We make radio-controlled toys for children from six years up, in our own plant with our own tool room and assembly lines.
Next season's range lacks a radio-controlled SUV that rises into a standing robot and still drives.

1. Volume is 100,000 a year. The works cost should be about US$9, without handset and packing. New tooling is acceptable where it lowers the cost of each toy.
2. To suit our shelf box, the car must lie within 310 x 125 x 115 mm. The robot must stand 230 to 290 mm tall, at most 270 mm wide and 180 mm deep.
3. The toy must weigh no more than 650 g.
4. It must drive and steer by radio in both forms on hard indoor floors, with at least 0.7 m/s as a car. The robot must not fall over as it starts or stops.
5. It must change form on command, either way, within 4 s, and hold either form without drawing current.
6. Children will force the body and the arms by hand. Both must give way and not break.
7. It must run for half an hour on one 3.7 V lithium cell. The cell is charged outside the toy with our USB lead, which ends in a two-pole socket of 2.5 mm pitch.
8. It must work with our 2.4 GHz handset, and have lit headlamps and sound.
9. It must meet EN 71-1 and EN IEC 62115. The cell may be reached only with a tool, the fastener must stay with its door, and no small piece may be pulled off.
10. From the front it must read as a robot with head, arms and legs, and show no wires.
11. Units are built on separate benches. The final line must join them without soldering.

---

**What has to be lifted, held and kept upright**

1. Three cases size the toy. The first is the lift at the 650 g limit. Chest, head and arms then weigh about 165 g on a 146 mm lever, or 0.24 N m. Legs and cabin add about 0.11 N m, so the lift needs 0.35 N m. The second is a child's hand on the body. The third is the robot rocking back as it drives off.

**How a car stands up without leaving its wheels**

2. The tail stays on the floor as the base, and the nose rises on a parallelogram. Tipping the whole car onto its tail would also give the height, but it would lift the driven wheels and need a second set. In the parallelogram the floor panel becomes the legs and the cabin is the second long side. The nose stays level and becomes the chest, with its lamps still forward.

3. Both long sides are 146 mm between pivots and swing 84 degrees, from 2 below level to 82 above. The nose rises 146 x (sin 82 + sin 2) = 150 mm. The two links lie 30 mm apart when folded and 51 mm apart when standing, so they never come near a dead line.

4. The rear wheels steer by running at different speeds. One drive motor with a steered front axle would fail here, because the front wheels leave the floor with the arms. A caster carries the front in both forms. The front tyres hang 2.9 mm clear of the floor in car form.

5. Each rear wheel has a small 130 motor and three spur stages, 24:1 in all. At 0.8 m/s a 45 mm tyre turns at 340 rpm and the motor at 8,200 of its 9,000 rpm. Rated torque is 0.0007 x 24 x 0.85 = 0.014 N m a wheel, which gives 1.3 N at the floor for both. Rolling at 650 g asks about 0.3 N, taking 5% of the weight.

6. Standing, I estimate the centre of mass 18 mm ahead of the rear axle and 93 mm up. The robot therefore rocks back at 9.81 x 18/93, just under 2 m/s². The controller halves the speed and ramps it over 0.3 s, which is 1.3 m/s². Two skids under the tail, 2.5 mm off the floor, catch it after about 3 degrees.

**One motor for the whole change**

7. A third 130 motor turns the roof rods through a worm stage of 38:1 and three spur stages of 4:1, 2,432:1 in all. An all-spur train could run back under the body's weight and might need a brake or a holding current. The worm's lead angle of 4.8 degrees holds any pose with the power off, as its tangent of 0.08 is below even greased acetal's friction, about 0.12.

8. At rated load the train could give 0.0007 x 2,432 x 0.35 = 0.6 N m. At stall it could give about 3 N m, so the last gear drives through a spring-loaded face clutch. The spring presses with 45 N on teeth at 11 mm mean radius with 35 degree flanks. I estimate that the clutch starts to lift at 0.5 N m and slips at 0.6, or at 0.8 when dry. The dog is nylon, on which the acetal gear still slides without grease.

9. A hand pressing straight down on the standing chest slips a dry clutch at 0.8/(0.146 x cos 82) = 39 N. That force goes down the legs, so I take 50 N for the frame. Ribs carry the waist lugs to the chest's front and side walls, and the waist ears on down the leg panel.

10. The right rod's finger works two switches. Each closes 1 mm into its plunger's 3 mm travel, about 4 degrees before the hard stop, so neither needs setting.

**Arms and head that follow**

11. The waist turns 84 degrees anyway, so it works the arms and saves their motors. A 9 mm crank on the legs pushes a slider 11.5 mm in the chest. The slider swings both lower links 31 degrees and carries each front wheel about 60 mm outward. One spring between the links, 2.1 N shut and 4.1 N open, takes up the play and lays the doors on their stops.

12. The head hangs under a flap inside the nose. The cabin presses the flap's tail to raise it, and a torsion spring returns it.

**Keeping to US$9**

13. The cost aim decides several choices: one motor for the whole change, plain moulded bearings, one rim and one tyre design for all four wheels, and one pin for both hips and front axles.

**Current, leads and the cell**

14. A 250 mAh cell at an estimated mean of 0.43 A lasts 35 minutes. It unplugs through a door under the base. The door's screw has a neck that turns in a captive nut, and its thread can't fall through that nut.

15. One board above the drive gearbox carries the radio, three motor bridges, the sound and the lamp driver. Motors, limit switches, speaker, lamps and supply all plug in. Speaker and lamp leads cross the hip in a slack loop and run inside the leg panel. No lead enters the arms.

**Making**

- Shells, housings and trim: ABS, injection moulded, with walls mostly near 1.6 mm and 1 degree of general draft. At 100,000 a year the tools pay. Coloured pieces are sprayed.
- Gears, worm, links, slider, rods and caster: acetal, injection moulded, because most of them slide. Spur gears are pin-gated on a face, so that no gate marks a tooth.
- Lenses: clear PC. Tyres: TPE, soft enough to strip from their tread and stretch onto the rims.
- Pins and axles: 14 of cold-heading steel, knurled and nickel-plated.
- Lift shaft: 5 mm hexagon steel, sawn and turned, so that dog, collar and rods are keyed without extra parts.
- Springs: coiled or bent spring steel. Board: FR4.
- Bought: motors, cell, speaker, switches, LEDs, plugs, gear shafts, clips, nuts and screws.

**Assembly and service**

1. Press pinions and worm onto the motors. Build the clutch on its shaft, then the lift gearbox with switches and rods.
2. Put the door's nut into the chassis. Fit power switch, drive case and wheel motors, roll the gears into mesh, then close the case.
3. Fit board and lift gearbox and plug them in. Add hip tower, foot cover and caster.
4. Trim and close the leg panel, pin it to the tower and plug it in.
5. Fit rear body and rear wheels, then screw the cabin to the rods.
6. Pin on the chest frame. Lay in the slider, press in its crank pin, add links and spring, and close the chest.
7. Pin on head and cabin, fit the nose and plug in its lamps, then pin on the arms.
8. Plug in the cell and close its door.

The cell comes out with one screw. The rear body can't pass the chest, so work on the motors means driving out pressed pins. I accept that for a toy at this cost.

**Check against the brief**

1. Cost: not costed. Decision 13 lists what serves it. Pieces, labour and tools must be priced at 100,000 a year before the tools are ordered.
2. Size: met. The car is 278 x 111 x 100 mm, within 310 x 125 x 115. The robot is 258 mm tall, between 230 and 290, 237 wide, under 270, and 154 deep, or 162 with the caster swung forward, under 180.
3. Mass: met by estimate, at 550 to 580 g; to be weighed.
4. Speed: met by calculation at 3.7 V, at 0.8 m/s; to be tested on a nearly empty cell. With the same 800 rpm lost to the load, at 3.7 x (8,200 x 0.7/0.8 + 800)/9,000 = 3.3 V it is down to the 0.7 m/s asked, so if the voltage sags lower, the wheel motors need a faster winding. Standing steady: to be tested. As a car, the driven tyres carry only about a quarter of the weight. Whether that steers it on a hard floor is to be tested, and if they slip, the caster must move forward; it won't climb a rug's edge from rest. Standing, they carry 62/80, over three quarters, but steering is to be tested there too.
5. Change of form: met by calculation at 3.7 V, at 84/29 = 2.9 s; to be tested on a nearly empty cell. The worm holds either form without current.
6. Forced by hand: the clutch frees the body between its stops, but nothing gives way when a hand forces it against a stop; to be tested. As drawn that is a miss, so before the tools are made the cabin must be changed to snap off the roof rods, and back on. The force for this has to be worked out, above what the clutch passes, and tested. The arms miss this target, as they have no release beyond the links' own bending. With the doors held shut, a dry clutch lets 0.8 N m / 8.2 mm = 98 N onto the slider. That puts about 56 MPa into each lower link's root and about 65 into the slider's tongue, which is at acetal's yield. With the doors held open as the robot folds, the crank's lever is only 4.6 mm, and each link's root gets about 100 MPa, well past yield. The tools must also wait for a sprung release between the slider and each lower link that gives, either way, before link or slider is overloaded, as a child may hold one door or both, or swing both to the same side. Its force and its room in the chest have to be worked out, it has to be tested, and it adds a spring and a piece per arm to the cost. The model still lacks both the snap-off cabin and the arms' sprung release.
7. Half an hour: met by estimate; to be tested. The cell's plug is a two-pole JST XH with the USB lead's 2.5 mm pitch; the make and polarity of that lead's socket must be asked for.
8. Handset: to be tested, once its protocol is known and the board's radio chosen to match. Lamps and sound: met, with an LED behind each headlamp lens and a 28 mm speaker in the leg panel.
9. Standards and pull on small pieces: to be tested. The trim's pegs are cemented for this. Tool-only door with a captive screw: met.
10. Robot's look, without wires in front: met. Head, arms and legs face forward, and the leads run behind the leg panel and inside the shells.
11. Joining without soldering: met, by eight plugs on the board, one on the leg panel's back and the cell's own.

design.py (build123d, millimetres) builds the pieces and their assembly, and ends with product, the parts list, where each made piece names the folder of its shop programs. Its other words: bodies: what moves as one, the first standing still; joins: how the copies of a body hold; joints: a tree, each at 0 in the pose drawn; holds_by: the pair that keeps a setting, or hand, or load; stops: copies that meet at the end of a range; loops: pins that close a linkage; couples: gears, screws, belts and cables; followers: pushed along until they touch; rolls: how it runs on the floor; springs: their two ends; cables: drawn only; order: each copy with the way it comes from, and how far; show: about six seconds of the product at work; along: threaded on before the wire is fixed; yearly: how many are made in a year; spec: the ratings, loads, sizes and flows of such a product; turn: leaves its place by turning; drives: what moves each axis. Part 1 of 4:

FILE: design.py
"""Radio-controlled SUV that rises into a robot. Base pieces have their origin on the floor, chest and arm pieces
at the foot of the nose as it lies in car form, leg pieces at the hip pin, flap and head at the cowl pin."""
import functools
import math

from build123d import *


# Mouldings and fastenings
WALL = 1.6
DRAFT, CORE_DRAFT = 1, 0.6
PLAY, RUN = 0.2, 0.15  # of a pin in its eye, and of one in acetal
GRIP, KNURL_GRIP = 0.06, 0.04  # by which a pressed hole is under its pin, in acetal and in ABS; knurls stand 0.1 proud of that and aren't drawn
CEMENT = 0.1  # round the trim's pegs, which are cemented so that a child can't pull them off
SCREW, PILOT, CLEAR, BOSS = 2.3, 1.8, 2.6, 5  # thread-forming screw, its two holes and its boss
PEG = 2.5
PIVOT, PIN = 3, 2  # steel pins and shafts

# The lift: a parallelogram of leg panel and cabin. Places are (y, z).
HIP = (54, 41)
LINK = 146
STANDING, STROKE = 82, 84  # the legs' angle above level, and their swing down to car form, where the front tyres are carried 2.9 clear of the floor
WAIST, COWL = (34, 33.5), (81, 65.5)  # in the chest
LIFT = (HIP[0] + COWL[0] - WAIST[0], HIP[1] + COWL[1] - WAIST[1])

# The arms: a four-bar linkage a side, worked by a slider. Places are (x, y), in car form.
UPPER_ROOT, UPPER_END = (44, 20), (43, 116)  # root
LOWER_ROOT, LOWER_END = (31, 20), (34, 121)  # root
UPPER_Z, LOWER_Z, DIP = (44.5, 49.5), (38.5, 42), 3
LEVER_PIN, LEVER_D = (10, 14.5), 3
CRANK, CRANK_ANGLE = 9, 115  # on top of the legs; the angle is from +y in car form
POST = 5  # the links turn on it
SPRING_POST, SPRING_POST_D, ARM_SPRING_Z = (25.4, 32), (3.8, 2.2), 47.9  # on each lower link, for the spring that draws both doors shut

# Wheels
TYRE_D, TYRE_W, TREAD = 45, 17, 0.45
BEAD_D, BEAD_TAPER, TYRE_STRETCH = 40.4, 0.17, 0.9
TRACK_IN = 37.5  # to a wheel's inner face
FRONT_AXLE, REAR_AXLE = (53, 23), (95, TYRE_D / 2)
HUB = (7, 13.9)  # along the wheel, from its inner face: the hub's end, and the floor of its bore, on which the axle stops
CASTER_Y, TRAIL, ROLLER_D, ROLLER_W = 6, 9, 12, 6.6
STEM, CASTER_THREAD = 13, 5  # lengths on its shouldered screw
STEM_FOOT, THRUST_Z = 10, 13  # heights at which the shoulder seats in the fork, and the fork bears on the bracket's sleeve

# Car body: (z, half width) up the side
SIDE = [(15, 53.8), (28, 54.7), (42, 55), (54, 54.6), (63, 53.4), (69, 51.6)]
BELT = SIDE[-1][0]
ARCH = 24

# Chassis and what stands on it
FLOOR, SILL, SILL_TOP = 6, 15, 19.6
FLOOR_TOP = FLOOR + WALL
BODY_POSTS = [(46.3, 48.2, 38), (30, 144, 54)]  # x, y and height
TOWER_X, TOWER_FOOT = 32.5, 14
TOWER_SCREWS = [(38, 44.5), (38, 61.5)]
FOOT_SCREW = (23, 31)
BAY_X, BAY_Y, BAY_TOP, BAY_SCREW, BAY_HINGE = 21, (59.5, 81), 14, 26, -25.2
CELL_SIZE, CELL_END, CELL_SOCKET = (32, 20, 5), 11.6, (17, 64.5, 10.8)  # 502030 cell
DOOR_SCREW, DOOR_NECK, NUT = (2.5, 10), (1.9, 7), (5, 2)  # the captive screw and its neck; ISO 4032 M2.5, across flats and high
DOOR_SEAT, DOOR_CUP, DOOR_NUT = 8, 11.6, 15.2  # heights of its head's seat, of the top of the door's cup and of the chassis's nut
NUT_MOUTH = DOOR_NUT + 2.4  # of that nut's pocket
CRUSH, CRUSH_RIB = 4.7, 0.8  # across the ribs that grip the door's nut, which may be as small as 4.82, and their diameter
SOCKET, PLUG_PITCH, PLUG_HIGH = (5.9, 4.5, 6), 2, 8  # JST PH, two poles
SUPPLY_SOCKET, SUPPLY_PITCH, SUPPLY_HIGH = (7.4, 5.75, 7), 2.5, 9.8  # JST XH, two poles
BRACKET_Z, BEAM_TOP, BEAM_DECK = (18.4, 24.2), 22.4, 20.6  # the caster's bracket: its boss, its ribs at their root, and the deck between them
POWER_AT, POWER_SEAT, POWER_PITCH, POWER_TRAVEL = (0, 144), 10.4, 19, 4
TAIL_SKID, SKID_CLEAR = (42, 139), 2.5
WELL_TOP, WIRE_CLIP = 48, (33.1, 76)  # of the wheel wells' walls
LIMIT_SIZE, LIMIT_PITCH, LIMIT_HOLE = (12, 6, 4), 6.5, 2.4  # detector switch
LIMIT_FREE, LIMIT_PRESSED, LIMIT_TRAVEL = 6.3, 2, 3  # its plunger's tip from its middle; it closes 1 in, so it needs no setting
LIMIT_R, FINGER = 15, 2.5  # from the lift shaft to the plungers; half width of the right rod's finger, which presses them

# 130 motor
MOTOR_D, MOTOR_FLATS, MOTOR_LONG, MOTOR_BOSS, MOTOR_SHAFT, MOTOR_TAB = 20.1, 15.1, 25, 6.1, 9, 6.6

# Gears
PINION, SHIFT, BACKLASH = 12, 0.3, 0.16  # teeth; profile shift and backlash in modules
DRIVE_MODULE, CLUSTER_TEETH, AXLE_TEETH = 0.5, 34, 36
CLUSTER_W, CLUSTER_LONG = 2.5, 6
CLUSTER_X = (8.7, 12)  # outer faces of the cluster gears, from the axle back
AXLE_GEAR_X, AXLE_X = 2.4, 3.4  # inner ends
DRIVE_X, DRIVE_DEEP = 12.4, 10.2  # inside of the drive gearbox
DRIVE_SCREWS = [(24, 87), (24, 110)]
BOARD_SIZE, BOARD_AT, BOARD_Z, BOARD_SCREW = (68, 28, 1.6), (0, 125), 41, (29, 128)
PLUG_Y = 134.5
PLUGS = {"left motor": -24.5, "speaker": -17.5, "lamps": -10.5, "lift motor": -3.5, "supply": 4.25, "robot limit": 12, "car limit": 19, "right motor": 26}  # their x on the board
WORM_MODULE, WORM_D, WORM_LONG, WORM_BORE, WORM_TEETH = 0.5, 6, 10, 5.5, 38
LIFT_TEETH, LIFT_MODULES = 48, (0.5, 0.6, 0.8)
WORM_WHEEL_AT, SECOND_ANGLE = (60.5, 46), 18
LIFT_GEAR_X = [((-1.5, 1.5), 7.5), ((7, 4), -3), ((1.5, -2.5), -8.9)]  # each cluster: its wheel's faces, its pinion's end
GATES, GATE_R, GATE_PAD = 3, 5, 1.8  # pads on each cluster's web, which keep the gates' marks off the hub's thrust face
OUTPUT_X, COLLAR_X, JOURNAL = (-8.7, -4), 8.7, 8.4
CLUTCH_TEETH, CLUTCH_R, CLUTCH_H, CLUTCH_GAP, CLUTCH_X = 12, (9, 13), 1.2, 1.4, -7  # the gap lies between the two faces, about that x
CLUTCH_FLANK = 35  # from the face
HEX, SHAFT_LONG, SHAFT_END, DRIVE_PIN_LONG, LIFT_PIN_LONG = 5, 42, 4.2, 26, 22
CLIP_X, CLIP_D, CLIP_GROOVE = 19, 4, 0.75  # DIN 6799
STOP_X, STOP_D, STOP_GROOVE = -2.4, 3.2, 0.65  # DIN 6799: dog and collar are pressed on up to this clip
LIFT_X, LIFT_FOOT, LIFT_FOOT_TOP = 10.3, 34, 36.6  # inside of the lift gearbox; its feet
LIFT_POSTS = [(16.5, 48), (16.5, 76)]
LIFT_SCREWS = [(61.5, 25), (52, 62), (98, 46.5), (127, 73)]
ROD_STOP, ROD_STOP_D = 17, 6  # along the rod, to the lug on the gearbox that stops it in robot form
ROD_X, ROD_TOP, ROD_SCREWS = 13, 4.5, [(18.3, 52), (18.3, 70)]  # screws: x, and distance from the lift shaft


def polar(r, angle, about=(0, 0)):
    return about[0] + r * math.cos(math.radians(angle)), about[1] + r * math.sin(math.radians(angle))


def bearing(a, b):
    return math.degrees(math.atan2(b[1] - a[1], b[0] - a[0]))


def swung(point, about, angle):
    return polar(math.dist(point, about), bearing(about, point) + angle, about)


def meeting(a, ra, b, rb):
    """Where circles about a and b cross, left of the line from a to b."""
    d = math.dist(a, b)
    return polar(ra, bearing(a, b) + math.degrees(math.acos((ra * ra + d * d - rb * rb) / (2 * ra * d))), a)


def chest_origin(angle):
    y, z = polar(LINK, 180 - angle, HIP)
    return y - WAIST[0], z - WAIST[1]


# Centres of the gear trains
DRIVE_Y = [REAR_AXLE[0]]
for teeth in (AXLE_TEETH, CLUSTER_TEETH, CLUSTER_TEETH):
    DRIVE_Y.append(DRIVE_Y[-1] + DRIVE_MODULE * (teeth + PINION) / 2)
LIFT_STEPS = [m * (LIFT_TEETH + PINION) / 2 for m in LIFT_MODULES]
SECOND_AT = polar(LIFT_STEPS[0], SECOND_ANGLE, WORM_WHEEL_AT)
LIFT_CENTRES = [WORM_WHEEL_AT, SECOND_AT, meeting(SECOND_AT, LIFT_STEPS[1], LIFT, LIFT_STEPS[2]), LIFT]
WORM_Y = WORM_WHEEL_AT[0] - (WORM_MODULE * WORM_TEETH + WORM_D) / 2
LIFT_MOTOR_Z = WORM_WHEEL_AT[1] - WORM_LONG / 2 - 4.2

# The right arm as it stands open
CRANK_CAR, CRANK_UP = polar(CRANK, CRANK_ANGLE, WAIST), polar(CRANK, CRANK_ANGLE - STROKE, WAIST)
SLIDE = CRANK_UP[0] - CRANK_CAR[0]
LEVER = math.dist(LOWER_ROOT, LEVER_PIN)
LOWER_SWING = -math.degrees(math.asin((LEVER_PIN[1] + SLIDE - LOWER_ROOT[1]) / LEVER) - math.asin((LEVER_PIN[1] - LOWER_ROOT[1]) / LEVER))
LOWER_OPEN = swung(LOWER_END, LOWER_ROOT, LOWER_SWING)
UPPER_OPEN = meeting(LOWER_OPEN, math.dist(UPPER_END, LOWER_END), UPPER_ROOT, math.dist(UPPER_ROOT, UPPER_END))
UPPER_SWING = bearing(UPPER_ROOT, UPPER_OPEN) - bearing(UPPER_ROOT, UPPER_END)
TOE = bearing(UPPER_OPEN, LOWER_OPEN) - bearing(UPPER_END, LOWER_END)


# Features. An axis is "X" (sketch in y, z), "Y" (sketch in x, z), "Z" (sketch in x, y) or a Plane.
# A sketch is a list of corners, (p, q) or (p, q, radius). It lies at the first level and narrows by the draft toward the second.

def spot(axis, p, q, level):
    if isinstance(axis, Plane):
        return axis.from_local_coords((p, q, level))
    return Vector({"X": (level, p, q), "Y": (p, level, q), "Z": (p, q, level)}[axis])


def rect(p0, p1, q0, q1, r=0):
    return [(p0, q0, r), (p1, q0, r), (p1, q1, r), (p0, q1, r)]


def whole(half):
    """A symmetric sketch from its right half."""
    return [*half, *((-c[0], *c[1:]) for c in reversed(half) if c[0])]


def pairs(places):
    return [(side * p[0], *p[1:]) for p in places for side in (1, -1)]


def corners(sketch):
    """Each corner with its radius, the ways to its neighbours, and half the angle between them."""
    for k, c in enumerate(sketch):
        at = Vector(c[0], c[1])
        back, on = ((Vector(n[0], n[1]) - at).normalized() for n in (sketch[k - 1], sketch[(k + 1) % len(sketch)]))
        yield at, c[2] if len(c) > 2 else 0, back, on, math.acos(max(-1, min(1, back.dot(on)))) / 2


def inset(sketch, by):
    turn = math.copysign(1, sum(a[0] * b[1] - a[1] * b[0] for a, b in zip(sketch, [*sketch[1:], sketch[0]])))
    moved = []
    for at, r, back, on, half in corners(sketch):
        inward = (Vector(-on.Y, on.X) + Vector(back.Y, -back.X)).normalized() * turn
        at += inward * (by / math.sin(half))
        moved.append((at.X, at.Y, r and max(r - by * math.copysign(1, inward.dot(back + on)), 0.2)))
    return moved


def outline(axis, sketch, level):
    runs = []
    for at, r, back, on, half in corners(sketch):
        reach, rise = r / math.tan(half), r / math.sin(half) - r
        run = [at + back * reach, at + (back + on).normalized() * rise, at + on * reach] if r else [at]
        runs.append([spot(axis, v.X, v.Y, level) for v in run])
    edges = []
    for run, following in zip(runs, [*runs[1:], runs[0]]):
        if len(run) > 1:
            edges.append(Edge.make_three_point_arc(*run))
        edges.append(Edge.make_line(run[-1], following[0]))
    return Wire(edges)


def prism(axis, sketch, a, b, draft=DRAFT):
    if not draft:
        return Solid.extrude(Face(outline(axis, sketch, a)), spot(axis, 0, 0, b) - spot(axis, 0, 0, a))
    return Solid.make_loft([outline(axis, sketch, a), outline(axis, inset(sketch, abs(b - a) * math.tan(math.radians(draft))), b)], ruled=True)


def cone(axis, at, d, a, b, draft=DRAFT):
    start, high = spot(axis, at[0], at[1], a), abs(b - a)
    plane = Plane(start, z_dir=spot(axis, at[0], at[1], b) - start)
    if not draft:
        return Solid.make_cylinder(d / 2, high, plane)
    return Solid.make_cone(d / 2, d / 2 - high * math.tan(math.radians(draft)), high, plane)


def skin(axis, sections, ruled=False):
    """A loft through (level, sketch) sections."""
    return Solid.make_loft([outline(axis, sketch, level) for level, sketch in sections], ruled)


def facets(points):
    """The faceted body that is stretched over these points."""
    return ConvexPolyhedron(points, align=None, mode=Mode.PRIVATE).solid()


def common(a, *others):
    for b in others:
        a = Compound((a & b).solids())
    return a


def feature(solids, twin=False, mode=Mode.ADD):
    solids = [s for shape in (solids if isinstance(solids, list) else [solids]) for s in shape.solids()]
    add(solids + ([s.mirror(Plane.YZ) for s in solids] if twin else []), mode=mode)


def cut(solids, twin=False):
    feature(solids, twin, Mode.SUBTRACT)


def pad(axis, sketch, a, b, draft=DRAFT, twin=False):
    feature(prism(axis, sketch, a, b, draft), twin)


def pocket(axis, sketch, a, b, draft=DRAFT, twin=False):
    cut(prism(axis, sketch, a, b, draft), twin)


def bosses(axis, places, d, a, b, draft=DRAFT):
    """Round bosses from their root a to their tip b, where they are d across."""
    feature([cone(axis, at, d + 2 * abs(b - a) * math.tan(math.radians(draft)), a, b, draft) for at in places])


def holes(axis, places, d, a, b, draft=0, lead=0):
    """Cored holes from their mouth a, with a lead-in chamfer, to b, where they are d across."""
    mouth = d + 2 * abs(b - a) * math.tan(math.radians(draft))
    tools = [cone(axis, at, mouth, a, b, draft) for at in places]
    if lead:
        tools += [cone(axis, at, mouth + 2 * lead, a, a + math.copysign(min(lead + 0.2, mouth / 2), b - a), 45) for at in places]
    cut(tools)


def pilots(axis, places, a, b):
    """Holes for thread-forming screws."""
    holes(axis, places, PILOT + 0.04 - 2 * abs(b - a) * math.tan(math.radians(CORE_DRAFT)), a, b, CORE_DRAFT, lead=0.3)


def line(points, wide):
    """The sketch of a seam or rib along these points, of one width or with a width at each."""
    widths = wide if isinstance(wide, tuple) else [wide] * len(points)
    ways = [(Vector(b) - Vector(a)).normalized() for a, b in zip(points, points[1:])]
    sides = []
    for at, wide, back, on in zip(points, widths, [ways[0], *ways], [*ways, ways[-1]]):
        mitre = (back + on).normalized()
        across = Vector(-mitre.Y, mitre.X) * (wide / 2 / mitre.dot(on))
        sides.append([(at[0] + s * across.X, at[1] + s * across.Y) for s in (1, -1)])
    return [s[0] for s in sides] + [s[1] for s in reversed(sides)]


def scaled(sketch, about, by):
    return [(about[0] + (c[0] - about[0]) * by, about[1] + (c[1] - about[1]) * by, *(r * by for r in c[2:])) for c in sketch]


def engrave(surface, shift, tools, twin=False):
    """Sinks what the tools cover of a surface, by moving it along shift."""
    floor = surface.moved(Pos(shift))
    cut([tool - floor for tool in tools], twin)


def ridged(plan, profile, parting):
    """A body with this plan, and this profile in (y, z); its sides lean in above and below the parting."""
    xs, zs = [c[0] for c in plan], [c[1] for c in profile]
    levels = sorted({min(*zs, parting) - 1, parting, max(*zs, parting) + 1})
    slab = skin("Z", [(z, inset(plan, abs(z - parting) * math.tan(math.radians(0.7)))) for z in levels], ruled=True)
    return common(prism("X", profile, min(xs) - 1, max(xs) + 1, 0), slab)


def lug(profile, x0, x1, parting):
    """A plate across x with its profile in (y, z)."""
    ys = [c[0] for c in profile]
    return ridged(rect(x0, x1, min(ys) - 2, max(ys) + 2), profile, parting)


def spun(profile):
    """A revolve about z of a sketch in (r, z)."""
    return Solid.revolve(Face(outline("Y", profile, 0)), 360, Axis.Z)


def hexagon(across):
    return [polar(across / math.sqrt(3), 60 * k) for k in range(6)]


def handed(make):
    """The left-hand piece to a right-hand one."""
    with BuildPart() as left:
        add(make())
        mirror(about=Plane.YZ, mode=Mode.REPLACE)
    return left.part


# Gears, clutch and shafts

def teeth(module, count, z0, z1):
    """Involute spur teeth of 20 degrees; a pinion is shifted out and its wheel in. One tooth lies on +x."""
    shift, angle = SHIFT * (1 if count == PINION else -1) * (count != WORM_TEETH), math.radians(20)
    pitch = module * count / 2
    base, tip, root = pitch * math.cos(angle), pitch + module * (1 + shift), pitch - module * (1.25 - shift)
    involute = lambda r: math.tan(a := math.acos(min(base / r, 1))) - a
    half = lambda r: math.degrees((math.pi / 2 + 2 * shift * math.tan(angle) - BACKLASH / 2) / count + involute(pitch) - involute(r))
    edges = []
    for k in range(count):
        at = lambda r, side, step=0: Vector(*polar(r, 360 * (k + step) / count + side * half(r)), z0)
        mid = (max(base, root) + tip) / 2
        edges += [Edge.make_three_point_arc(at(root, -1), at(mid, -1), at(tip, -1)), Edge.make_line(at(tip, -1), at(tip, 1)),
                  Edge.make_three_point_arc(at(tip, 1), at(mid, 1), at(root, 1)), Edge.make_line(at(root, 1), at(root, -1, 1))]
    return Solid.extrude(Face(Wire(edges)), (0, 0, z1 - z0))


def cluster(module, count, pinion_module, wide, long):
    """A wheel from z = 0 with its pinion above it, free on a 2 mm shaft."""
    with BuildPart() as gear:
        feature([teeth(module, count, 0, wide), teeth(pinion_module, PINION, wide, min(long, wide + 7.5))])
        rim = module * count / 2 - 4 * module
        cut(spun([(2.6, 0), (2.8, wide - 1.8), (rim - 0.2, wide - 1.8), (rim, 0)]))  # cored to an even web
        holes("Z", [(0, 0)], PIN + 0.1, long, 0, 0.5, lead=0.2)
    return gear.part


def make_motor_pinion():
    with BuildPart() as pinion:
        feature(teeth(DRIVE_MODULE, PINION, 0, 4.5))
        holes("Z", [(0, 0)], PIN - GRIP, 0, 4.5, lead=0.3)
    return pinion.part


def make_cluster_gear():
    return cluster(DRIVE_MODULE, CLUSTER_TEETH, DRIVE_MODULE, CLUSTER_W, CLUSTER_LONG)


def make_axle_gear():
    with BuildPart() as gear:
        feature(teeth(DRIVE_MODULE, AXLE_TEETH, 0, 3))
        bosses("Z", [(0, 0)], 5.2, 3, 9.8)
        holes("Z", [(0, 0)], PIVOT - GRIP, 9.8, AXLE_X - AXLE_GEAR_X, lead=0.3)  # the axle stops on its floor
    return gear.part


def lift_cluster(k, module, count):
    (back, face), end = LIFT_GEAR_X[k]
    with BuildPart() as gear:
        add(cluster(module, count, LIFT_MODULES[k], abs(face - back), abs(end - back)))
        bosses("Z", [polar(GATE_R, 180 + 360 * n / GATES) for n in range(GATES)], GATE_PAD, abs(face - back) - 1, 0)
    return gear.part


def make_worm_wheel():
    return lift_cluster(0, WORM_MODULE, WORM_TEETH)


def make_second_gear():
    return lift_cluster(1, LIFT_MODULES[0], LIFT_TEETH)


def make_third_gear():
    return lift_cluster(2, LIFT_MODULES[1], LIFT_TEETH)


def make_worm():
    """One right-hand start; the lead angle of 4.8 degrees holds the robot up without a brake."""
    lead, tip, root = math.pi * WORM_MODULE, WORM_D / 2 + WORM_MODULE, WORM_D / 2 - 1.25 * WORM_MODULE
    gap = lambda r: lead / 4 + 0.035 + (r - WORM_D / 2) * math.tan(math.radians(20))
    groove = [(root, -gap(root)), (tip + 0.1, -gap(tip + 0.1)), (tip + 0.1, gap(tip + 0.1)), (root, gap(root))]
    turn = Solid.sweep(Face(outline("Y", groove, 0)), Wire([Edge.make_helix(lead, lead, WORM_D / 2)]), is_frenet=True)
    with BuildPart() as worm:
        feature(cone("Z", (0, 0), 2 * tip, 0, WORM_LONG, 0).rotate(Axis.Z, 90))
        for k in range(-3, 4):
            cut(turn.moved(Pos(0, 0, WORM_LONG / 2 + (k - 0.5) * lead)))
        bosses("Z", [(0, 0)], 2.5, WORM_LONG, WORM_LONG + 2.5, 0)  # runs in the gearbox's wall
        bosses("Z", [(0, 0)], 4.6, 0, -2.2, 0)
        holes("Z", [(0, 0)], PIN - GRIP, -2.2, WORM_BORE, lead=0.3)
    return worm.part


def clutch_teeth(middle, way, turn):
    """Face teeth; about z = middle they lie flank to flank with their mates."""
    def corner(k, side, r, up):
        angle = 360 * (k + turn) / CLUTCH_TEETH + side * 90 / CLUTCH_TEETH
        return *polar(-side * (up + 0.02) / math.tan(math.radians(CLUTCH_FLANK)), angle + 90, polar(r, angle)), middle + way * up

    levels = (-CLUTCH_GAP / 2 - 0.1, 0), (CLUTCH_H - CLUTCH_GAP / 2, 0.2)
    return [facets([corner(k, side, r + inward * less, up) for r, inward in zip(CLUTCH_R, (1, -1)) for side in (1, -1) for up, less in levels]) for k in range(CLUTCH_TEETH)]


def make_output_gear():
    """Rides on the dog's sleeve. Overloaded, it slides 1 mm against the spring and jumps a tooth."""
    wide, middle, rim = OUTPUT_X[1] - OUTPUT_X[0], CLUTCH_X - OUTPUT_X[0], LIFT_MODULES[2] * (LIFT_TEETH / 2 - 4)
    web = middle + CLUTCH_GAP / 2
    with BuildPart() as gear:
        feature(teeth(LIFT_MODULES[2], LIFT_TEETH, 0, wide))
        cut(spun([(0, 0), (0, web), (rim - 0.2, web), (rim, 0)]))
        feature(clutch_teeth(middle, -1, 0))
        holes("Z", [(0, 0)], JOURNAL + RUN, web, wide, CORE_DRAFT, lead=0.3)
    return gear.part


def make_clutch_dog():
    """Keyed on the lift shaft; z is the car's x. Its neck runs in the gearbox's wall. It is nylon, on which the acetal gear slides even when dry."""
    r, back, face, end = JOURNAL / 2, PLAY - LIFT_X, CLUTCH_X - CLUTCH_GAP / 2, STOP_X
    with BuildPart() as dog:
        feature(spun([(0, -ROD_X), (r - 0.3, -ROD_X), (r, 0.3 - ROD_X), (r, back), (CLUTCH_R[1] + 0.7, back), (CLUTCH_R[1] + 0.6, face), (r, face), (r, end - 0.3), (r - 0.3, end), (0, end)]))
        feature(clutch_teeth(CLUTCH_X, 1, 0.5))
        pocket("Z", hexagon(HEX - GRIP), -ROD_X, end, 0)
        cut(cone("Z", (0, 0), HEX + 1, end, end - 1, 45))  # lead-in
    return dog.part


# 4.8 N/mm: 45 N as fitted, 50 N on the teeth's tips. With the gear's own sliding, the clutch starts to lift at 0.5 N m and slips at 0.6
# when greased (friction 0.12), and at 0.8 when dry (0.2).
CLUTCH_SPRING = dict(wire=1.2, outer=11.5, active_coils=4, free_length=22, fitted_length=COLLAR_X - OUTPUT_X[1])


def coil(sizes):
    with BuildPart() as spring:
        bosses("Z", [(0, 0)], sizes["outer"], 0, sizes["fitted_length"], 0)
        holes("Z", [(0, 0)], sizes["outer"] - 2 * sizes["wire"], 0, sizes["fitted_length"])
    return spring.part


def make_clutch_spring():
    return coil(CLUTCH_SPRING)


def make_shaft_collar():
    """Keyed on the lift shaft: its flange takes the clutch spring, its sleeve guides it and stops on the clip, its neck runs in the gearbox's wall."""
    r, neck, end, bore = JOURNAL / 2, ROD_X - COLLAR_X, STOP_X + STOP_GROOVE - COLLAR_X, HEX / 2 + 0.5
    with BuildPart() as collar:
        feature(spun([(0, end), (r - 0.2, end), (r + 0.1, 0), (6, 0), (6, 1.4), (r, 1.4), (r, neck - 0.3), (r - 0.3, neck), (0, neck)]))
        cut(spun([(0, end), (bore + 0.1, end), (bore, -2), (bore - 1, -1), (0, -1)]))
        pocket("Z", hexagon(HEX - GRIP), -2, neck, 0)
    return collar.part


def make_lift_shaft():
    """A clip at each end holds the rods on, and takes the clutch spring's thrust."""
    end, r = SHAFT_LONG / 2, SHAFT_END / 2
    with BuildPart() as shaft:
        pad("Z", hexagon(HEX), -end, end, 0)
        for way in (1, -1):
            cut(spun([(r, way * end), (r + 1, way * end), (r + 1, way * (end - 1))]))
            cut(spun(rect(CLIP_D / 2, HEX, way * CLIP_X, way * (CLIP_X + CLIP_GROOVE))))
        cut(spun(rect(STOP_D / 2, HEX, STOP_X, STOP_X + STOP_GROOVE)))
    return shaft.part


def roof_rod(finger=False):
    """Lies along -y from the lift shaft; x = 0 is its inner face."""
    reach = ROD_SCREWS[-1][1] + 4
    with BuildPart() as rod:
        pad("X", [(5, -ROD_TOP, 4), (5, ROD_TOP, 4), (-reach, ROD_TOP), (-reach, 0, 2), (-25, -ROD_TOP)], 0, 2.6)
        pad("X", rect(-reach + 0.3, -5.2, ROD_TOP - 2.6, ROD_TOP - 0.3), 2, 8.5)
        if finger:  # works both limit switches
            pad("X", rect(2, LIMIT_R + 2.5, -FINGER, FINGER, 0.5), 0, 2.6, 0)
        bosses("X", [(0, 0)], 8.4, 2, CLIP_X - ROD_X)
        pocket("X", hexagon(HEX - GRIP), 0, CLIP_X - ROD_X, 0)
        holes("Z", [(x - ROD_X, -far) for x, far in ROD_SCREWS], CLEAR, 0, ROD_TOP + 1)
    return rod.part


def make_right_rod():
    return roof_rod(finger=True)


def make_left_rod():
    return handed(roof_rod)


# Gearbox housings

MOTOR_FACE = DRIVE_X + WALL
MOTOR_END = MOTOR_FACE + MOTOR_LONG + 0.2
AXLE_BEARING = 33


def drive_half(way):
    """One half of the drive gearbox; z = 0 is the plane of all its shafts."""
    axle, near, far, motor = DRIVE_Y
    flats = MOTOR_FLATS / 2 + 0.2
    room = whole([(DRIVE_X, axle - 10), (DRIVE_X, motor - flats), (MOTOR_END, motor - flats), (MOTOR_END, motor + flats)])
    deep, wall = way * DRIVE_DEEP, way * WALL
    with BuildPart() as half:
        pad("Z", inset(room, -WALL), 0, deep + wall)
        pad("Z", rect(-AXLE_BEARING + 2, AXLE_BEARING - 2, axle - 11.2, motor - flats - 1), 0, wall)  # flange
        pad("Z", rect(-AXLE_BEARING, AXLE_BEARING, axle - 3.4, axle + 3.4), 0, way * 3.4)  # axle tubes
        pocket("Z", room, 0, deep)
        pocket("Z", rect(MOTOR_FACE + 1, AXLE_BEARING - 3, axle - 1.9, axle + 1.9), 0, way * 1.9, twin=True)
        for x0, x1, y0, y1 in ((DRIVE_X, MOTOR_FACE - 0.12, motor - flats - 0.5, motor + flats + 0.5), (CLUSTER_X[0] + 0.3, DRIVE_X + 0.5, near - 2, near + 2),
                               (3.9, CLUSTER_X[1] - CLUSTER_LONG - 0.3, far - 2, far + 2)):
            feature(prism("Z", rect(x0, x1, y0, y1), 0, deep + wall / 2, -0.6), twin=True)  # bearing ribs
        pad("Z", rect(-2.4, 2.4, near - 2, near + 2), 0, deep + wall / 2, -0.6)
        pad("Z", rect(-2, 2, axle - 1, axle + 1), 0, deep + wall / 2, -0.6)
        cut([cone("X", (axle, 0), PIVOT + PLAY, DRIVE_X - 1, AXLE_BEARING + 1, 0), cone("X", (motor, 0), MOTOR_BOSS + 0.1, DRIVE_X - 1, MOTOR_END + WALL + 1, 0)], twin=True)
        holes("X", [(near, 0), (far, 0)], PIN + 0.02, -DRIVE_PIN_LONG / 2 - 0.1, DRIVE_PIN_LONG / 2 + 0.1)
        pocket("Z", rect(MOTOR_END - 1, MOTOR_END + 3, motor - 1.8, motor + 1.8), 0, way * (MOTOR_TAB + 1.2), twin=True)  # the motors' terminals
        holes("Z", pairs(DRIVE_SCREWS), CLEAR, 0, wall)
    return half.part


def make_drive_case():
    with BuildPart() as case:
        add(drive_half(-1))
        bosses("Z", pairs([(19, 103)]), PEG - 0.1, 0, WALL, 0)  # dowels for the cover
    return case.part


def make_drive_cover():
    top = BOARD_Z - REAR_AXLE[1]
    with BuildPart() as cover:
        add(drive_half(1))
        holes("Z", pairs([(19, 103)]), PEG, 0, WALL)
        bosses("Z", pairs([BOARD_SCREW]), BOSS, DRIVE_DEEP + 0.5, top)
        pilots("Z", pairs([BOARD_SCREW]), top, DRIVE_DEEP + 1.2)
        feature([prism("Z", rect(-25, 25, y - 0.5, y + 0.5), top, DRIVE_DEEP + 0.5, -0.6) for y in (DRIVE_Y[3] - 8.2, DRIVE_Y[3] + 8.2)])  # rests under the board
    return cover.part


LIFT_MOTOR_END, WORM_END = LIFT_MOTOR_Z - MOTOR_LONG, WORM_WHEEL_AT[1] + WORM_LONG / 2
LIFT_ROOM = [(WORM_Y - 7.8, LIFT_MOTOR_END - 0.2), (WORM_Y + 7.8, LIFT_MOTOR_END - 0.2), (WORM_Y + 7.8, 33), (80, 33, 8), (93, 51.5), (122.3, 51.5, 20), (122.3, 94.2, 20), (87, 94.2, 14),
             (61.5, 77, 12), (61.5, 59), (55, 57.5), (51.5, WORM_END + 0.3), (WORM_Y - 4.3, WORM_END + 0.3), (WORM_Y - 4.3, LIFT_MOTOR_Z + 0.2), (WORM_Y - 7.8, LIFT_MOTOR_Z + 0.2)]


def lift_half(way):
    """One half of the lift gearbox; they part at x = 0, through motor and worm."""
    inner, outer = way * LIFT_X, way * (LIFT_X + WALL)
    with BuildPart() as half:
        pad("X", inset(LIFT_ROOM, -WALL), 0, outer)
        feature([cone("X", at, 8.4, 0, way * 1.8) for at in LIFT_SCREWS])
        pad("X", rect(LIFT_POSTS[0][1] - 5, LIFT_POSTS[1][1] + 4.5, LIFT_FOOT, LIFT_FOOT_TOP), way * (LIFT_X + 1), way * 20.5, 0.6)  # foot
        pocket("X", LIFT_ROOM, 0, inner)
        pad("X", rect(WORM_Y + 4.3, WORM_Y + 8.5, LIFT_MOTOR_Z, LIFT_MOTOR_Z + 1.4), inner + way, way * 2.2, 0.6)  # holds the motor's front
        for (faces, end), at in zip(LIFT_GEAR_X, LIFT_CENTRES):
            tip = way * (max(way * x for x in (*faces, end)) + 0.2)
            bosses("X", [at], 4.6, inner + way, tip)
            bosses("X", [at], 4.6, inner + way, way * (ROD_X - 0.5))
            holes("X", [at], PIN + 0.02, tip, way * (LIFT_PIN_LONG / 2 + 0.1), CORE_DRAFT, lead=0.3)
        holes("X", [LIFT], JOURNAL + PLAY, inner, outer, lead=0.3)
        stop = polar(ROD_TOP + ROD_STOP_D / 2, 90 - STROKE, polar(ROD_STOP, 180 - STROKE, LIFT))
        bosses("X", [stop], ROD_STOP_D - 0.08, inner + way, way * (ROD_X + 2.6), CORE_DRAFT)
        holes("X", [stop], ROD_STOP_D - 2 * WALL, way * (ROD_X + 2.6), outer, CORE_DRAFT)
        holes("Z", [(0, WORM_Y)], 2.5 + PLAY, WORM_WHEEL_AT[1], WORM_WHEEL_AT[1] + 8)
        holes("Z", [(0, WORM_Y)], MOTOR_BOSS + 0.2, LIFT_MOTOR_END - 3, LIFT_MOTOR_END + 1)
        pocket("X", rect(WORM_Y - 1.6, WORM_Y + 1.6, LIFT_MOTOR_END - 3, LIFT_MOTOR_END + 1), 0, way * (MOTOR_TAB + 1))  # the motor's terminals
        for x, y in LIFT_POSTS:
            pocket("Z", [(way * 22, y - 1.6), (way * (x - 1.4), y - 1.3, 1.2), (way * (x - 1.4), y + 1.3, 1.2), (way * 22, y + 1.6)], LIFT_FOOT - 1, LIFT_FOOT_TOP + 1, 0)
    return half.part


def make_lift_case():
    with BuildPart() as case:
        add(lift_half(-1))
        bosses("X", LIFT_SCREWS, BOSS, -1, -7.5)
        pilots("X", LIFT_SCREWS, 0, -7.5)
    return case.part


LIMIT_X = LIFT_X + WALL + 0.3


def limit_place(angle, side):
    """A limit switch on the lift gearbox, with its plunger toward this side of the rod's finger."""
    inward = Vector(0, *polar(-side, angle + 90))
    at = Vector(LIMIT_X, *polar(LIMIT_R, angle, LIFT)) - inward * (FINGER - LIMIT_PRESSED + LIMIT_FREE)
    return Plane(at, x_dir=inward.cross(Vector(1, 0, 0)), z_dir=(1, 0, 0))


# Robot form and car form: each switch closes 4 degrees before the stop. With each, the x of its screw's hole; a peg stands in the other.
LIMIT_SEATS = [(limit_place(angle, side), side * LIMIT_PITCH / 2) for angle, side in ((-STROKE, -1), (0, 1))]


def make_lift_cover():
    long, wide, _ = LIMIT_SIZE
    with BuildPart() as cover:
        add(lift_half(1))
        holes("X", LIFT_SCREWS, CLEAR, 0, 1.8)
        for seat, x in LIMIT_SEATS:
            pad(seat, rect(0.4 - long / 2, long / 2 - 0.4, 0.4 - wide / 2, wide / 2 - 0.4, 1), -0.5, 0)
            pegs(seat, [(-x, 0)], 0, 2.5, LIMIT_HOLE - 0.1)
            bosses(seat, [(x, 0)], BOSS, -1, -5)
            pilots(seat, [(x, 0)], 0, -5)
    return cover.part


# Wheels and pins

def make_tyre():
    r, bead, w = TYRE_D / 2, (BEAD_D - TYRE_STRETCH) / 2, TYRE_W
    grooves = [c for z in (5.3, 8.5, 11.7) for c in ((r, z - 0.5), (r - TREAD, z - 0.25), (r - TREAD, z + 0.25), (r, z + 0.5))]
    with BuildPart() as tyre:
        feature(spun([(bead, 0), (r, 0, 2.5), *grooves, (r, w, 2.5), (bead - BEAD_TAPER, w)]))
        blocks = [prism("X", [(-0.9, edge), (-0.1, edge), (1.3, edge + way * 4.2), (0.5, edge + way * 4.2)], r - TREAD, r + 1, 0) for edge, way in ((0.2, 1), (w - 0.2, -1))]
        blocks += [prism("X", rect(-0.35, 0.35, z - 0.7, z + 0.7), r - TREAD, r + 1, 0) for z in (6.9, 10.1)]
        cut([notch.rotate(Axis.Z, 360 * k / 36 + 3) for k in range(36) for notch in blocks])
    return tyre.part


def make_rim():
    bead, w = BEAD_D / 2, TYRE_W
    with BuildPart() as rim:
        feature(spun([(bead - 1.3, 0), (bead, 0), (bead - BEAD_TAPER, w - 0.4), (bead - 0.5, w), (bead - 1.4, w), (bead - 2, w - 0.8), (4, w - 0.3), (3.4, w - 0.8), (0, w - 0.8),
                      (0, HUB[0]), (3, HUB[0]), (3.2, w - 2.6), (bead - 1.6, w - 2.6)]))
        window = prism("Z", [(6, -0.7), (bead - 3, -3.1, 0.8), (bead - 3, 3.1, 0.8), (6, 0.7)], w + 1, w - 3, 2)
        cut([window.rotate(Axis.Z, 36 * k) for k in range(10)])  # between ten spokes
        holes("Z", [(0, 0)], PIVOT - KNURL_GRIP, HUB[0], HUB[1], lead=0.4)
    return rim.part


PIVOT_LONG, LINK_PIN_LONG, CASTER_PIN_LONG, WAIST_PIN_LONG, COWL_PIN_LONG, AXLE_LONG = 16.5, 10, 12, 19, 53, 48
COWL_HEAD, COWL_POINT = 25.5, 2.5  # x of its head; its long point lines up the knuckles and the spring


def pin_profile(d, long, point=0.4):
    """The head bears on z = 0, the shank points to -z."""
    return [(0, -long), (d / 2 - max(0.3, point / 4), -long), (d / 2, point - long), (d / 2, 0), (0.9 * d, 0), (0.9 * d, 0.4 * d - 0.25), (0.9 * d - 0.25, 0.4 * d), (0, 0.4 * d)]


def headed_pin(d, long, point=0.4):
    with BuildPart() as pin:
        feature(spun(pin_profile(d, long, point)))
    return pin.part


def make_pivot_pin():
    return headed_pin(PIVOT, PIVOT_LONG)


def make_link_pin():
    return headed_pin(PIN, LINK_PIN_LONG)


def make_caster_pin():
    return headed_pin(PIN, CASTER_PIN_LONG)


def make_waist_pin():
    return headed_pin(PIVOT, WAIST_PIN_LONG)


def make_cowl_pin():
    return headed_pin(PIVOT, COWL_PIN_LONG, COWL_POINT)


def round_bar(d, long):
    with BuildPart() as bar:
        Cylinder(d / 2, long, align=(Align.CENTER, Align.CENTER, Align.MIN))
        chamfer(bar.edges().filter_by(GeomType.CIRCLE), d / 10)
    return bar.part


def make_rear_axle():
    return round_bar(PIVOT, AXLE_LONG)


FORK_FOOT, FORK_HALF, FORK_BOSS = 3.6, 5.6, 5


def make_caster_fork():
    """Origin on the floor under the swivel. The bracket's sleeve stands in its cup, on a small greased collar."""
    top, roof, axle, gap = BRACKET_Z[0] - 0.5, ROLLER_D + 0.6, (TRAIL, ROLLER_D / 2), ROLLER_W / 2 + 0.5
    side = [(-6, 0), (TRAIL + 5, 0), (TRAIL + 5, 8), (TRAIL + 1.5, roof + WALL), (6, roof + WALL), (4.6, top), (-6, top)]
    room = [(-4, 0), (20, 0), (20, roof), (6.5, roof), (4, THRUST_Z - 2), (-4, THRUST_Z - 2)]
    with BuildPart() as fork:
        feature(common(prism("Z", rect(-FORK_HALF, FORK_HALF, -4.7, TRAIL + 4, 1), FORK_FOOT, top), prism("X", side, -7, 7, 0)))
        bosses("X", [axle], FORK_BOSS - 0.4, -gap - 0.5, -FORK_HALF - 2, 3)  # takes the pin's knurl
        cut(common(prism("Z", rect(-gap, gap, -3.1, 18), FORK_FOOT, roof), prism("X", room, -7, 7, 0)))
        pad("Z", whole([(2.6, -3.4), (2.6, 2.6, 2.4)]), THRUST_Z - 1.5, STEM_FOOT - CASTER_THREAD - 0.4)
        cut(spun([(0, top), (3.25, top), (3.15, THRUST_Z - 0.3), (2.3, THRUST_Z - 0.3), (2.2, THRUST_Z), (0, THRUST_Z)]))
        holes("Z", [(0, 0)], PIVOT + 0.02, THRUST_Z, STEM_FOOT, lead=0.1)
        holes("Z", [(0, 0)], PILOT - 0.06, STEM_FOOT, STEM_FOOT - CASTER_THREAD - 0.4, CORE_DRAFT, lead=0.2)
        holes("X", [axle], PIN - GRIP, -9, 9)
    return fork.part


def make_caster_roller():
    r, w = ROLLER_D / 2, ROLLER_W / 2
    half = [(2.2, w), (2.3, w - 2), (r - 1.4, w - 2), (r - 1.3, w), (r - 0.3, w, 0.8)]
    with BuildPart() as roller:
        feature(spun([(0, w), *half, (r, 0), *((c[0], -c[1], *c[2:]) for c in reversed(half)), (0, -w)]))
        holes("Z", [(0, 0)], PIN + PLAY, w, -w)
    return roller.part


# The base

def bay_door_outline():
    return rect(BAY_HINGE, BAY_SCREW + 4.8, BAY_Y[0] - 0.8, BAY_Y[1] + 0.8, 1)


def nut_seat():
    return [(BAY_SCREW + x, sum(BAY_Y) / 2 + y) for x, y in hexagon(NUT[0] - KNURL_GRIP)]


def caster_beam():
    """Three ribs joined by a deck; they deepen to the foot of the chassis's wall"""
    low, top = BRACKET_Z
    side = [(CASTER_Y - 2, low + 0.2), (CASTER_Y + 6, low + 0.2), (36, FLOOR + 0.3), (39, FLOOR + 0.3), (39, BEAM_TOP), (25, BEAM_TOP), (CASTER_Y + 10, top - 0.1), (CASTER_Y - 2, top - 0.1)]
    with BuildPart() as beam:
        feature(ridged(whole([(5.5, CASTER_Y - 1), (12.4, 25), (12.4, 31), (14.4, 38)]), side, SILL))
        pocket("Z", [(0.8, CASTER_Y + 6.4), (5.9, CASTER_Y + 6.4), (10.3, 25.5), (10.3, 31.3), (12.6, 39.5), (0.8, 39.5)], FLOOR, BEAM_DECK - WALL, CORE_DRAFT, twin=True)
        pocket("Z", [(0.8, CASTER_Y + 7), (6, CASTER_Y + 7), (10.5, 25.3), (10.5, 31.2), (12.9, 39.5), (0.8, 39.5)], top, BEAM_DECK, twin=True)
    return beam.part

def make_chassis():
    wheel, middle, well = (REAR_AXLE[0] - 24.5, REAR_AXLE[0] + 23), sum(BAY_Y) / 2, TRACK_IN - 1.5
    plan = whole([(34, 36.5), (38, 39), (53, 39, 2), (53, wheel[0]), (well, wheel[0]), (well, wheel[1]), (53.8, wheel[1]), (53.8, 150.8, 14)])
    bay, (low, top), swivel = rect(-BAY_X, BAY_X, *BAY_Y, 1), BRACKET_Z, Pos(0, CASTER_Y)
    sill = [(52.4, 11.2), (55.5, 12.4, 1.6), (55.6, SILL), (55.4, SILL_TOP, 1.4), (53.2, SILL_TOP), (53.1, SILL), (52.4, SILL)]
    with BuildPart() as chassis:
        pad("Z", plan, SILL, FLOOR, 3)
        pocket("Z", inset(plan, WALL), SILL, FLOOR_TOP, 3)
        feature(common(prism("Y", sill, 40, wheel[0], 0), prism("X", [(42.4, 10), (42, SILL), (42.4, 21), (wheel[0] - 1, 21), (wheel[0] - 0.6, SILL), (wheel[0] - 1, 10)], 50, 57, 0)), twin=True)  # black sills
        # caster bracket
        feature(caster_beam())
        pad("Z", rect(-13, 13, 36.5, 38), SILL, BEAM_DECK - 0.1)
        bosses("Z", [(0, CASTER_Y)], 12.2, low, top)
        cut(spun([(2.9, low), (4.6, low), (4.5, top - 3), (3, top - 3)]).moved(swivel))
        feature(spun([(0, THRUST_Z), (2.5, THRUST_Z), (2.8, THRUST_Z + 0.3), (2.9, low), (0, low)]).moved(swivel))  # sleeve
        pocket("X", [(CASTER_Y - 8, top + 1), (CASTER_Y - 8, top - 1.1), (CASTER_Y + 6, top + 1)], -9, 9, 0)  # under the groin plate in car form
        holes("Z", [(0, CASTER_Y)], 7.5, top, STEM_FOOT + STEM - PLAY, 3)
        holes("Z", [(0, CASTER_Y)], PIVOT + RUN, STEM_FOOT + STEM - PLAY, THRUST_Z, lead=0.2)
        # webs tie the bracket to the lift gearbox's posts, and these to the bay, the tower and the body
        pad("Z", line([(13.4, 37.4), LIFT_POSTS[0]], 1.9), FLOOR_TOP, BEAM_TOP - 0.1, CORE_DRAFT, twin=True)
        pad("Z", line([LIFT_POSTS[0], (BAY_X + 0.4, BAY_Y[0] - 0.2)], 1.6), FLOOR_TOP, BAY_TOP + 1.3, CORE_DRAFT, twin=True)
        pad("Z", line([LIFT_POSTS[0], TOWER_SCREWS[0], BODY_POSTS[0][:2]], 1.4), FLOOR_TOP, TOWER_FOOT - 0.4, twin=True)
        # ears under the foot cover
        pad("Z", [(FOOT_SCREW[0] - 4, 37.5), (FOOT_SCREW[0] - 4, FOOT_SCREW[1] - 3.5, 3), (FOOT_SCREW[0] + 4, FOOT_SCREW[1] - 3.5, 3), (FOOT_SCREW[0] + 4, 37.5)], SILL, SILL - WALL, 3, twin=True)
        holes("Z", pairs([FOOT_SCREW]), CLEAR, SILL, SILL - WALL)
        # battery bay with the rebate of its door
        pad("Z", rect(BAY_HINGE, BAY_SCREW + 8.8, BAY_Y[0] - 2.2, BAY_Y[1] + 2.2, 1), FLOOR_TOP, FLOOR_TOP + 1.4)
        pad("Z", inset(bay, -WALL + 0.1), FLOOR_TOP + 1, BAY_TOP + WALL)
        bosses("Z", [(BAY_SCREW, middle)], 11.6, FLOOR_TOP + 1, DOOR_CUP + WALL)
        bosses("Z", [(BAY_SCREW, middle)], 8.2, DOOR_CUP + WALL, NUT_MOUTH)
        pocket("Z", rect(BAY_HINGE - 0.2, BAY_SCREW + 7.2, BAY_Y[0] - 1, BAY_Y[1] + 1, 1), FLOOR, FLOOR_TOP, 0)
        pocket("Z", bay, FLOOR_TOP, BAY_TOP)
        pocket("Z", rect(BAY_HINGE - 0.2, -BAY_X + 1, middle - 4.2, middle + 4.2), FLOOR_TOP, FLOOR_TOP + 1.6, 0)  # for the door's tongue
        holes("Z", [(BAY_SCREW, middle)], 9, FLOOR_TOP, DOOR_CUP, 3)  # for the door's cup
        pocket("Z", rect(BAY_X - 1, BAY_SCREW, middle - 3, middle + 3), FLOOR_TOP, DOOR_CUP)
        holes("Z", [(BAY_SCREW, middle)], DOOR_SCREW[0] + 0.4, DOOR_CUP, DOOR_NUT, lead=0.4)
        pocket("Z", nut_seat(), NUT_MOUTH, DOOR_NUT, 0)  # the screw draws its nut onto this floor
        x, y, _ = CELL_SOCKET
        side, near, far = x - SUPPLY_SOCKET[0] / 2 - 0.1, y - 0.15, y + SUPPLY_HIGH + 0.15
        pad("Z", [(side - 1.1, near - 1.2), (side + 1.3, near - 1.2), (side + 1.3, near), (side, near), (side, far), (side + 1.3, far), (side + 1.3, far + 1.2), (side - 1.1, far + 1.2)],
            BAY_TOP + 0.5, FLOOR_TOP + 1.4, CORE_DRAFT)  # the cell's plugs lie loose behind this wall
        pocket("Z", rect(x - 2.4, x + 3.7, BAY_Y[0] + 0.3, BAY_Y[0] + 8.1, 0.3), BAY_TOP, BAY_TOP + WALL, 0)  # the socket on its leads passes through, end on
        # posts, cored from below
        for places, top in ((DRIVE_SCREWS, REAR_AXLE[1] - WALL), (LIFT_POSTS[:1], LIFT_FOOT)):
            bosses("Z", pairs(places), BOSS + 0.4, FLOOR_TOP, top)
            holes("Z", pairs(places), 2.6, FLOOR, top - 7, DRAFT)
            pilots("Z", pairs(places), top, top - 7)
        for places, root, top in ((LIFT_POSTS[1:], BAY_TOP + 1, LIFT_FOOT), (TOWER_SCREWS, FLOOR_TOP, TOWER_FOOT)):
            bosses("Z", pairs(places), BOSS, root, top)
            pilots("Z", pairs(places), top, max(root + 0.3, top - 15))
        # ribs between the wheel wells; two pairs rise to the drive gearbox's flange and carry a push on the standing robot
        (x, y), outer, high = LIFT_POSTS[1], BODY_POSTS[1][0], REAR_AXLE[1] - 3.8
        for at, wide in ((x, 1.8), (outer, 2), (34, 1.2)):
            pad("Z", rect(at - wide / 2, at + wide / 2, BAY_Y[1] + 1, 149.5), FLOOR_TOP, REAR_AXLE[1] - DRIVE_DEEP - WALL - 0.2, twin=True)
        feature([prism("Z", rect(x - 0.8, x + 0.8, BAY_Y[1] + 1.1, DRIVE_Y[3] - 10), FLOOR_TOP + 1, high, CORE_DRAFT), prism("Z", rect(x - 0.7, x + 0.7, y + 1.5, BAY_Y[1] + 2), BAY_TOP + 1, LIFT_FOOT - 4, CORE_DRAFT),
                 prism("Z", rect(outer - 0.8, outer + 0.8, middle + 3.6, DRIVE_Y[3] - 10), FLOOR_TOP, high, CORE_DRAFT)], twin=True)
        x, y, _ = BODY_POSTS[1]
        feature([prism("Z", rect(12.6, 51.2, y - 0.6, y + 0.6), FLOOR_TOP, SILL - 0.5), prism("Z", rect(x - 0.7, x + 0.7, y, 149.6), FLOOR_TOP, SILL - 0.3)], twin=True)  # tie the rear posts to the wall
        for x, y, top in BODY_POSTS:
            bosses("Z", pairs([(x, y)]), 7.2, FLOOR_TOP, top, 0.6)
            holes("Z", pairs([(x, y)]), 4.8, FLOOR, top - WALL, 0.6)
            holes("Z", pairs([(x, y)]), CLEAR, top, top - WALL)
        pad("Z", rect(-30, 30, DRIVE_Y[3] - 0.7, DRIVE_Y[3] + 0.7), FLOOR_TOP, REAR_AXLE[1] - DRIVE_DEEP - WALL)  # rib under the motors
        # the power switch stands over a well, so that its lever stays within the pan
        x, y = POWER_AT
        pad("Z", rect(x - 14, x + 14, y - 5.4, y + 5.6), FLOOR_TOP, POWER_SEAT)
        pocket("Z", rect(x - 12.5, x + 12.5, y - 4, y + 4, 2), FLOOR, POWER_SEAT - WALL, 3)
        pocket("Z", rect(x - POWER_TRAVEL / 2 - 2.5, x + POWER_TRAVEL / 2 + 2.5, y - 2, y + 2), POWER_SEAT - WALL, POWER_SEAT, 0)
        holes("Z", [(x + side * POWER_PITCH / 2, y) for side in (1, -1)], 2.3, POWER_SEAT - WALL, POWER_SEAT)
        # two skids take the tail when the robot rocks back by 3 degrees
        feature(spun([(0, SKID_CLEAR), (3, SKID_CLEAR, 2.5), (5, FLOOR + 0.5), (0, FLOOR + 0.5)]).moved(Pos(TAIL_SKID)), twin=True)
        holes("Z", pairs([TAIL_SKID]), 3.4, FLOOR_TOP, SKID_CLEAR + 1.8, 20)
        # walls keep the leads off the tyres; a slot in a rib grips those that cross the hip
        (x, y), inner, front = WIRE_CLIP, well - WALL - 0.2, wheel[0] - WALL - 0.2
        walls = [(inner, front), (51.8, front), (51.8, wheel[0]), (well, wheel[0]), (well, wheel[1] + 1), (inner, wheel[1] + 1)]
        side = [(60, SILL), (120, SILL), (120, 30), (108, WELL_TOP), (REAR_AXLE[0] + 2.9, WELL_TOP), (REAR_AXLE[0] + 2.6, REAR_AXLE[1] - 2.2, 2),
                (REAR_AXLE[0] - 2.6, REAR_AXLE[1] - 2.2, 2), (REAR_AXLE[0] - 2.9, WELL_TOP), (60, WELL_TOP)]
        feature(common(prism("Z", walls, SILL, WELL_TOP + 1, CORE_DRAFT), prism("X", side, 30, 55, 0)), twin=True)
        pad("Z", rect(x - 2.7, well - 0.6, y - 1, y + 1), FLOOR_TOP, WELL_TOP - 0.1, CORE_DRAFT, twin=True)
        pocket("Z", rect(x - 0.7, x + 0.7, y - 2, y + 2), WELL_TOP, WELL_TOP - 2.6, twin=True)
    return chassis.part


def make_battery_door():
    middle, end = sum(BAY_Y) / 2, BAY_HINGE
    with BuildPart() as door:
        pad("Z", bay_door_outline(), FLOOR_TOP, FLOOR, 3)
        pad("Z", rect(end - 2.6, end + 1.4, middle - 3.9, middle + 3.9), FLOOR_TOP, FLOOR_TOP + 1.3, 3)  # tongue
        bosses("Z", [(BAY_SCREW, middle)], 8, FLOOR_TOP, DOOR_CUP, 3)  # a cup sinks the screw's head
        pocket("Z", nut_seat(), DOOR_CUP, DOOR_CUP - NUT[1], 0)  # the screw's neck turns freely in this nut, and its thread can't fall through
        pegs("Z", [polar((CRUSH + CRUSH_RIB) / 2, 30 + 60 * k, (BAY_SCREW, middle)) for k in range(6)], DOOR_CUP - NUT[1], DOOR_CUP - 0.1, CRUSH_RIB)
        holes("Z", [(BAY_SCREW, middle)], 5.6, FLOOR, DOOR_SEAT, 3)
        holes("Z", [(BAY_SCREW, middle)], DOOR_SCREW[0] + 0.2, DOOR_SEAT, DOOR_SEAT + WALL)
        for k in range(3):
            pocket("Z", rect(14 + 2.5 * k, 15.2 + 2.5 * k, middle - 5, middle + 5), FLOOR, FLOOR + 0.4, 20)  # finger grip
    return door.part


SHIN_LEAN = 9.5
SHIN = Plane((0, 35.2, 33), x_dir=(1, 0, 0), z_dir=(0, -math.cos(math.radians(SHIN_LEAN)), math.sin(math.radians(SHIN_LEAN))))  # the tower's face
TOWER_DRAFT, HIP_PIN_X = 0.7, 41.6  # the pin's head stands 0.2 off the leg


def make_hip_tower():
    face = lambda up, out=0: tuple(SHIN.from_local_coords((0, up, out)))[1:]
    profile = [face(0), (*face(36.5), 1.5), (58, BELT), (70.5, 50), (71.2, TOWER_FOOT), (41.4, TOWER_FOOT), (41, 33)]
    room = [face(-30, -WALL), face(34.6, -WALL), (80, BELT - WALL), (80, 4)]
    scales = [[(18, 36.3), (8, 31.5), (7.7, 28.8), (2, 26), (1.7, 23.5)], [(17.9, 26.5), (10, 22.5), (9.7, 19), (2, 15.3), (1.7, 11)], [(17.8, 17), (13, 14.5), (12.7, 10.5), (2.5, 6), (2.2, 2.5)]]
    with BuildPart() as tower:
        feature(common(prism("Z", rect(-TOWER_X, TOWER_X, 20, 80), TOWER_FOOT, BELT + 1, TOWER_DRAFT), prism("X", profile, -40, 40, 0)))
        for k, edge in enumerate(scales):  # the scales between the shins, each row lapped over the one above
            pad(SHIN, whole([(18.3 - 0.1 * k, 0.3 + 0.2 * k), *((x, up - 1.5) for x, up in edge)]), -1, 0.4 * (k + 1), 0)
        cut(common(prism("Z", rect(WALL - TOWER_X, TOWER_X - WALL, 20, 80), TOWER_FOOT, BELT + 1, TOWER_DRAFT), prism("X", room, -40, 40, 0)))
        feature(lug([(HIP[0] - 4.5, BELT - 1), (HIP[0] - 4, HIP[1] - 4, 3.5), (HIP[0] + 3.4, HIP[1] - 4, 3.5), (HIP[0] + 3.9, BELT - 1)], 23.6, 28, BELT - 1), twin=True)  # second wall, in which the hip pin stops
        bosses("X", [HIP], 7, TOWER_X - 1, TOWER_X + 0.3)
        bosses("X", [HIP], 7, 1 - TOWER_X, -TOWER_X - 0.3)
        holes("X", [HIP], PIVOT - KNURL_GRIP, TOWER_X + 0.3, HIP_PIN_X - PIVOT_LONG, lead=0.3)
        holes("X", [HIP], PIVOT - KNURL_GRIP, -TOWER_X - 0.3, PIVOT_LONG - HIP_PIN_X, lead=0.3)
        for x, y in TOWER_SCREWS:
            pad("Z", [(TOWER_X - 1, y - 3), (x + 3, y - 2.7, 2), (x + 3, y + 2.7, 2), (TOWER_X - 1, y + 3)], TOWER_FOOT, TOWER_FOOT + WALL, twin=True)
        holes("Z", pairs(TOWER_SCREWS), CLEAR, TOWER_FOOT, TOWER_FOOT + WALL)
        # a tab on a gusset shuts the battery door's nut in its pocket, and takes the screwdriver's thrust
        x, y, z, half, outer, inner = BAY_SCREW, sum(BAY_Y) / 2, NUT_MOUTH + 0.1, 3.2, TOWER_X + 0.5, TOWER_X - WALL + 0.1
        gusset = [(outer, y - half), (outer, y + half + 0.1), (x - 1.5, y + half + 0.1), (x - 1.5, y + 1.7), (inner - 0.6, y + 1.7), (inner, y + 1.1), (inner, y - half)]
        feature([prism("Z", rect(x - half, x + half, y - half, y + half, 1), z, z + 2),
                 common(prism("Z", gusset, z, z + 22, CORE_DRAFT), prism("Y", [(x - 2, z - 1), (outer + 1, z - 1), (outer + 1, z + 32), (x - 2, z + 5)], y - 5, y + 5, 0))])
        holes("Z", [(x, y)], DOOR_SCREW[0] + 0.7, z, z + 2)
        x, y = TOWER_SCREWS[1]  # a rib takes that thrust on to the nearest screw
        slope = [(TOWER_X - 2, TOWER_FOOT - 1), (x + 3, TOWER_FOOT - 1), (x + 3, TOWER_FOOT + 1.5), (TOWER_X - 2, TOWER_FOOT + 8.5)]
        feature(common(prism("Z", rect(TOWER_X - 1, x + 2, y + 2.6, y + 4), TOWER_FOOT, TOWER_FOOT + 9, CORE_DRAFT), prism("Y", slope, y, y + 6, 0)))
    return tower.part


FOOT_X = 31.7
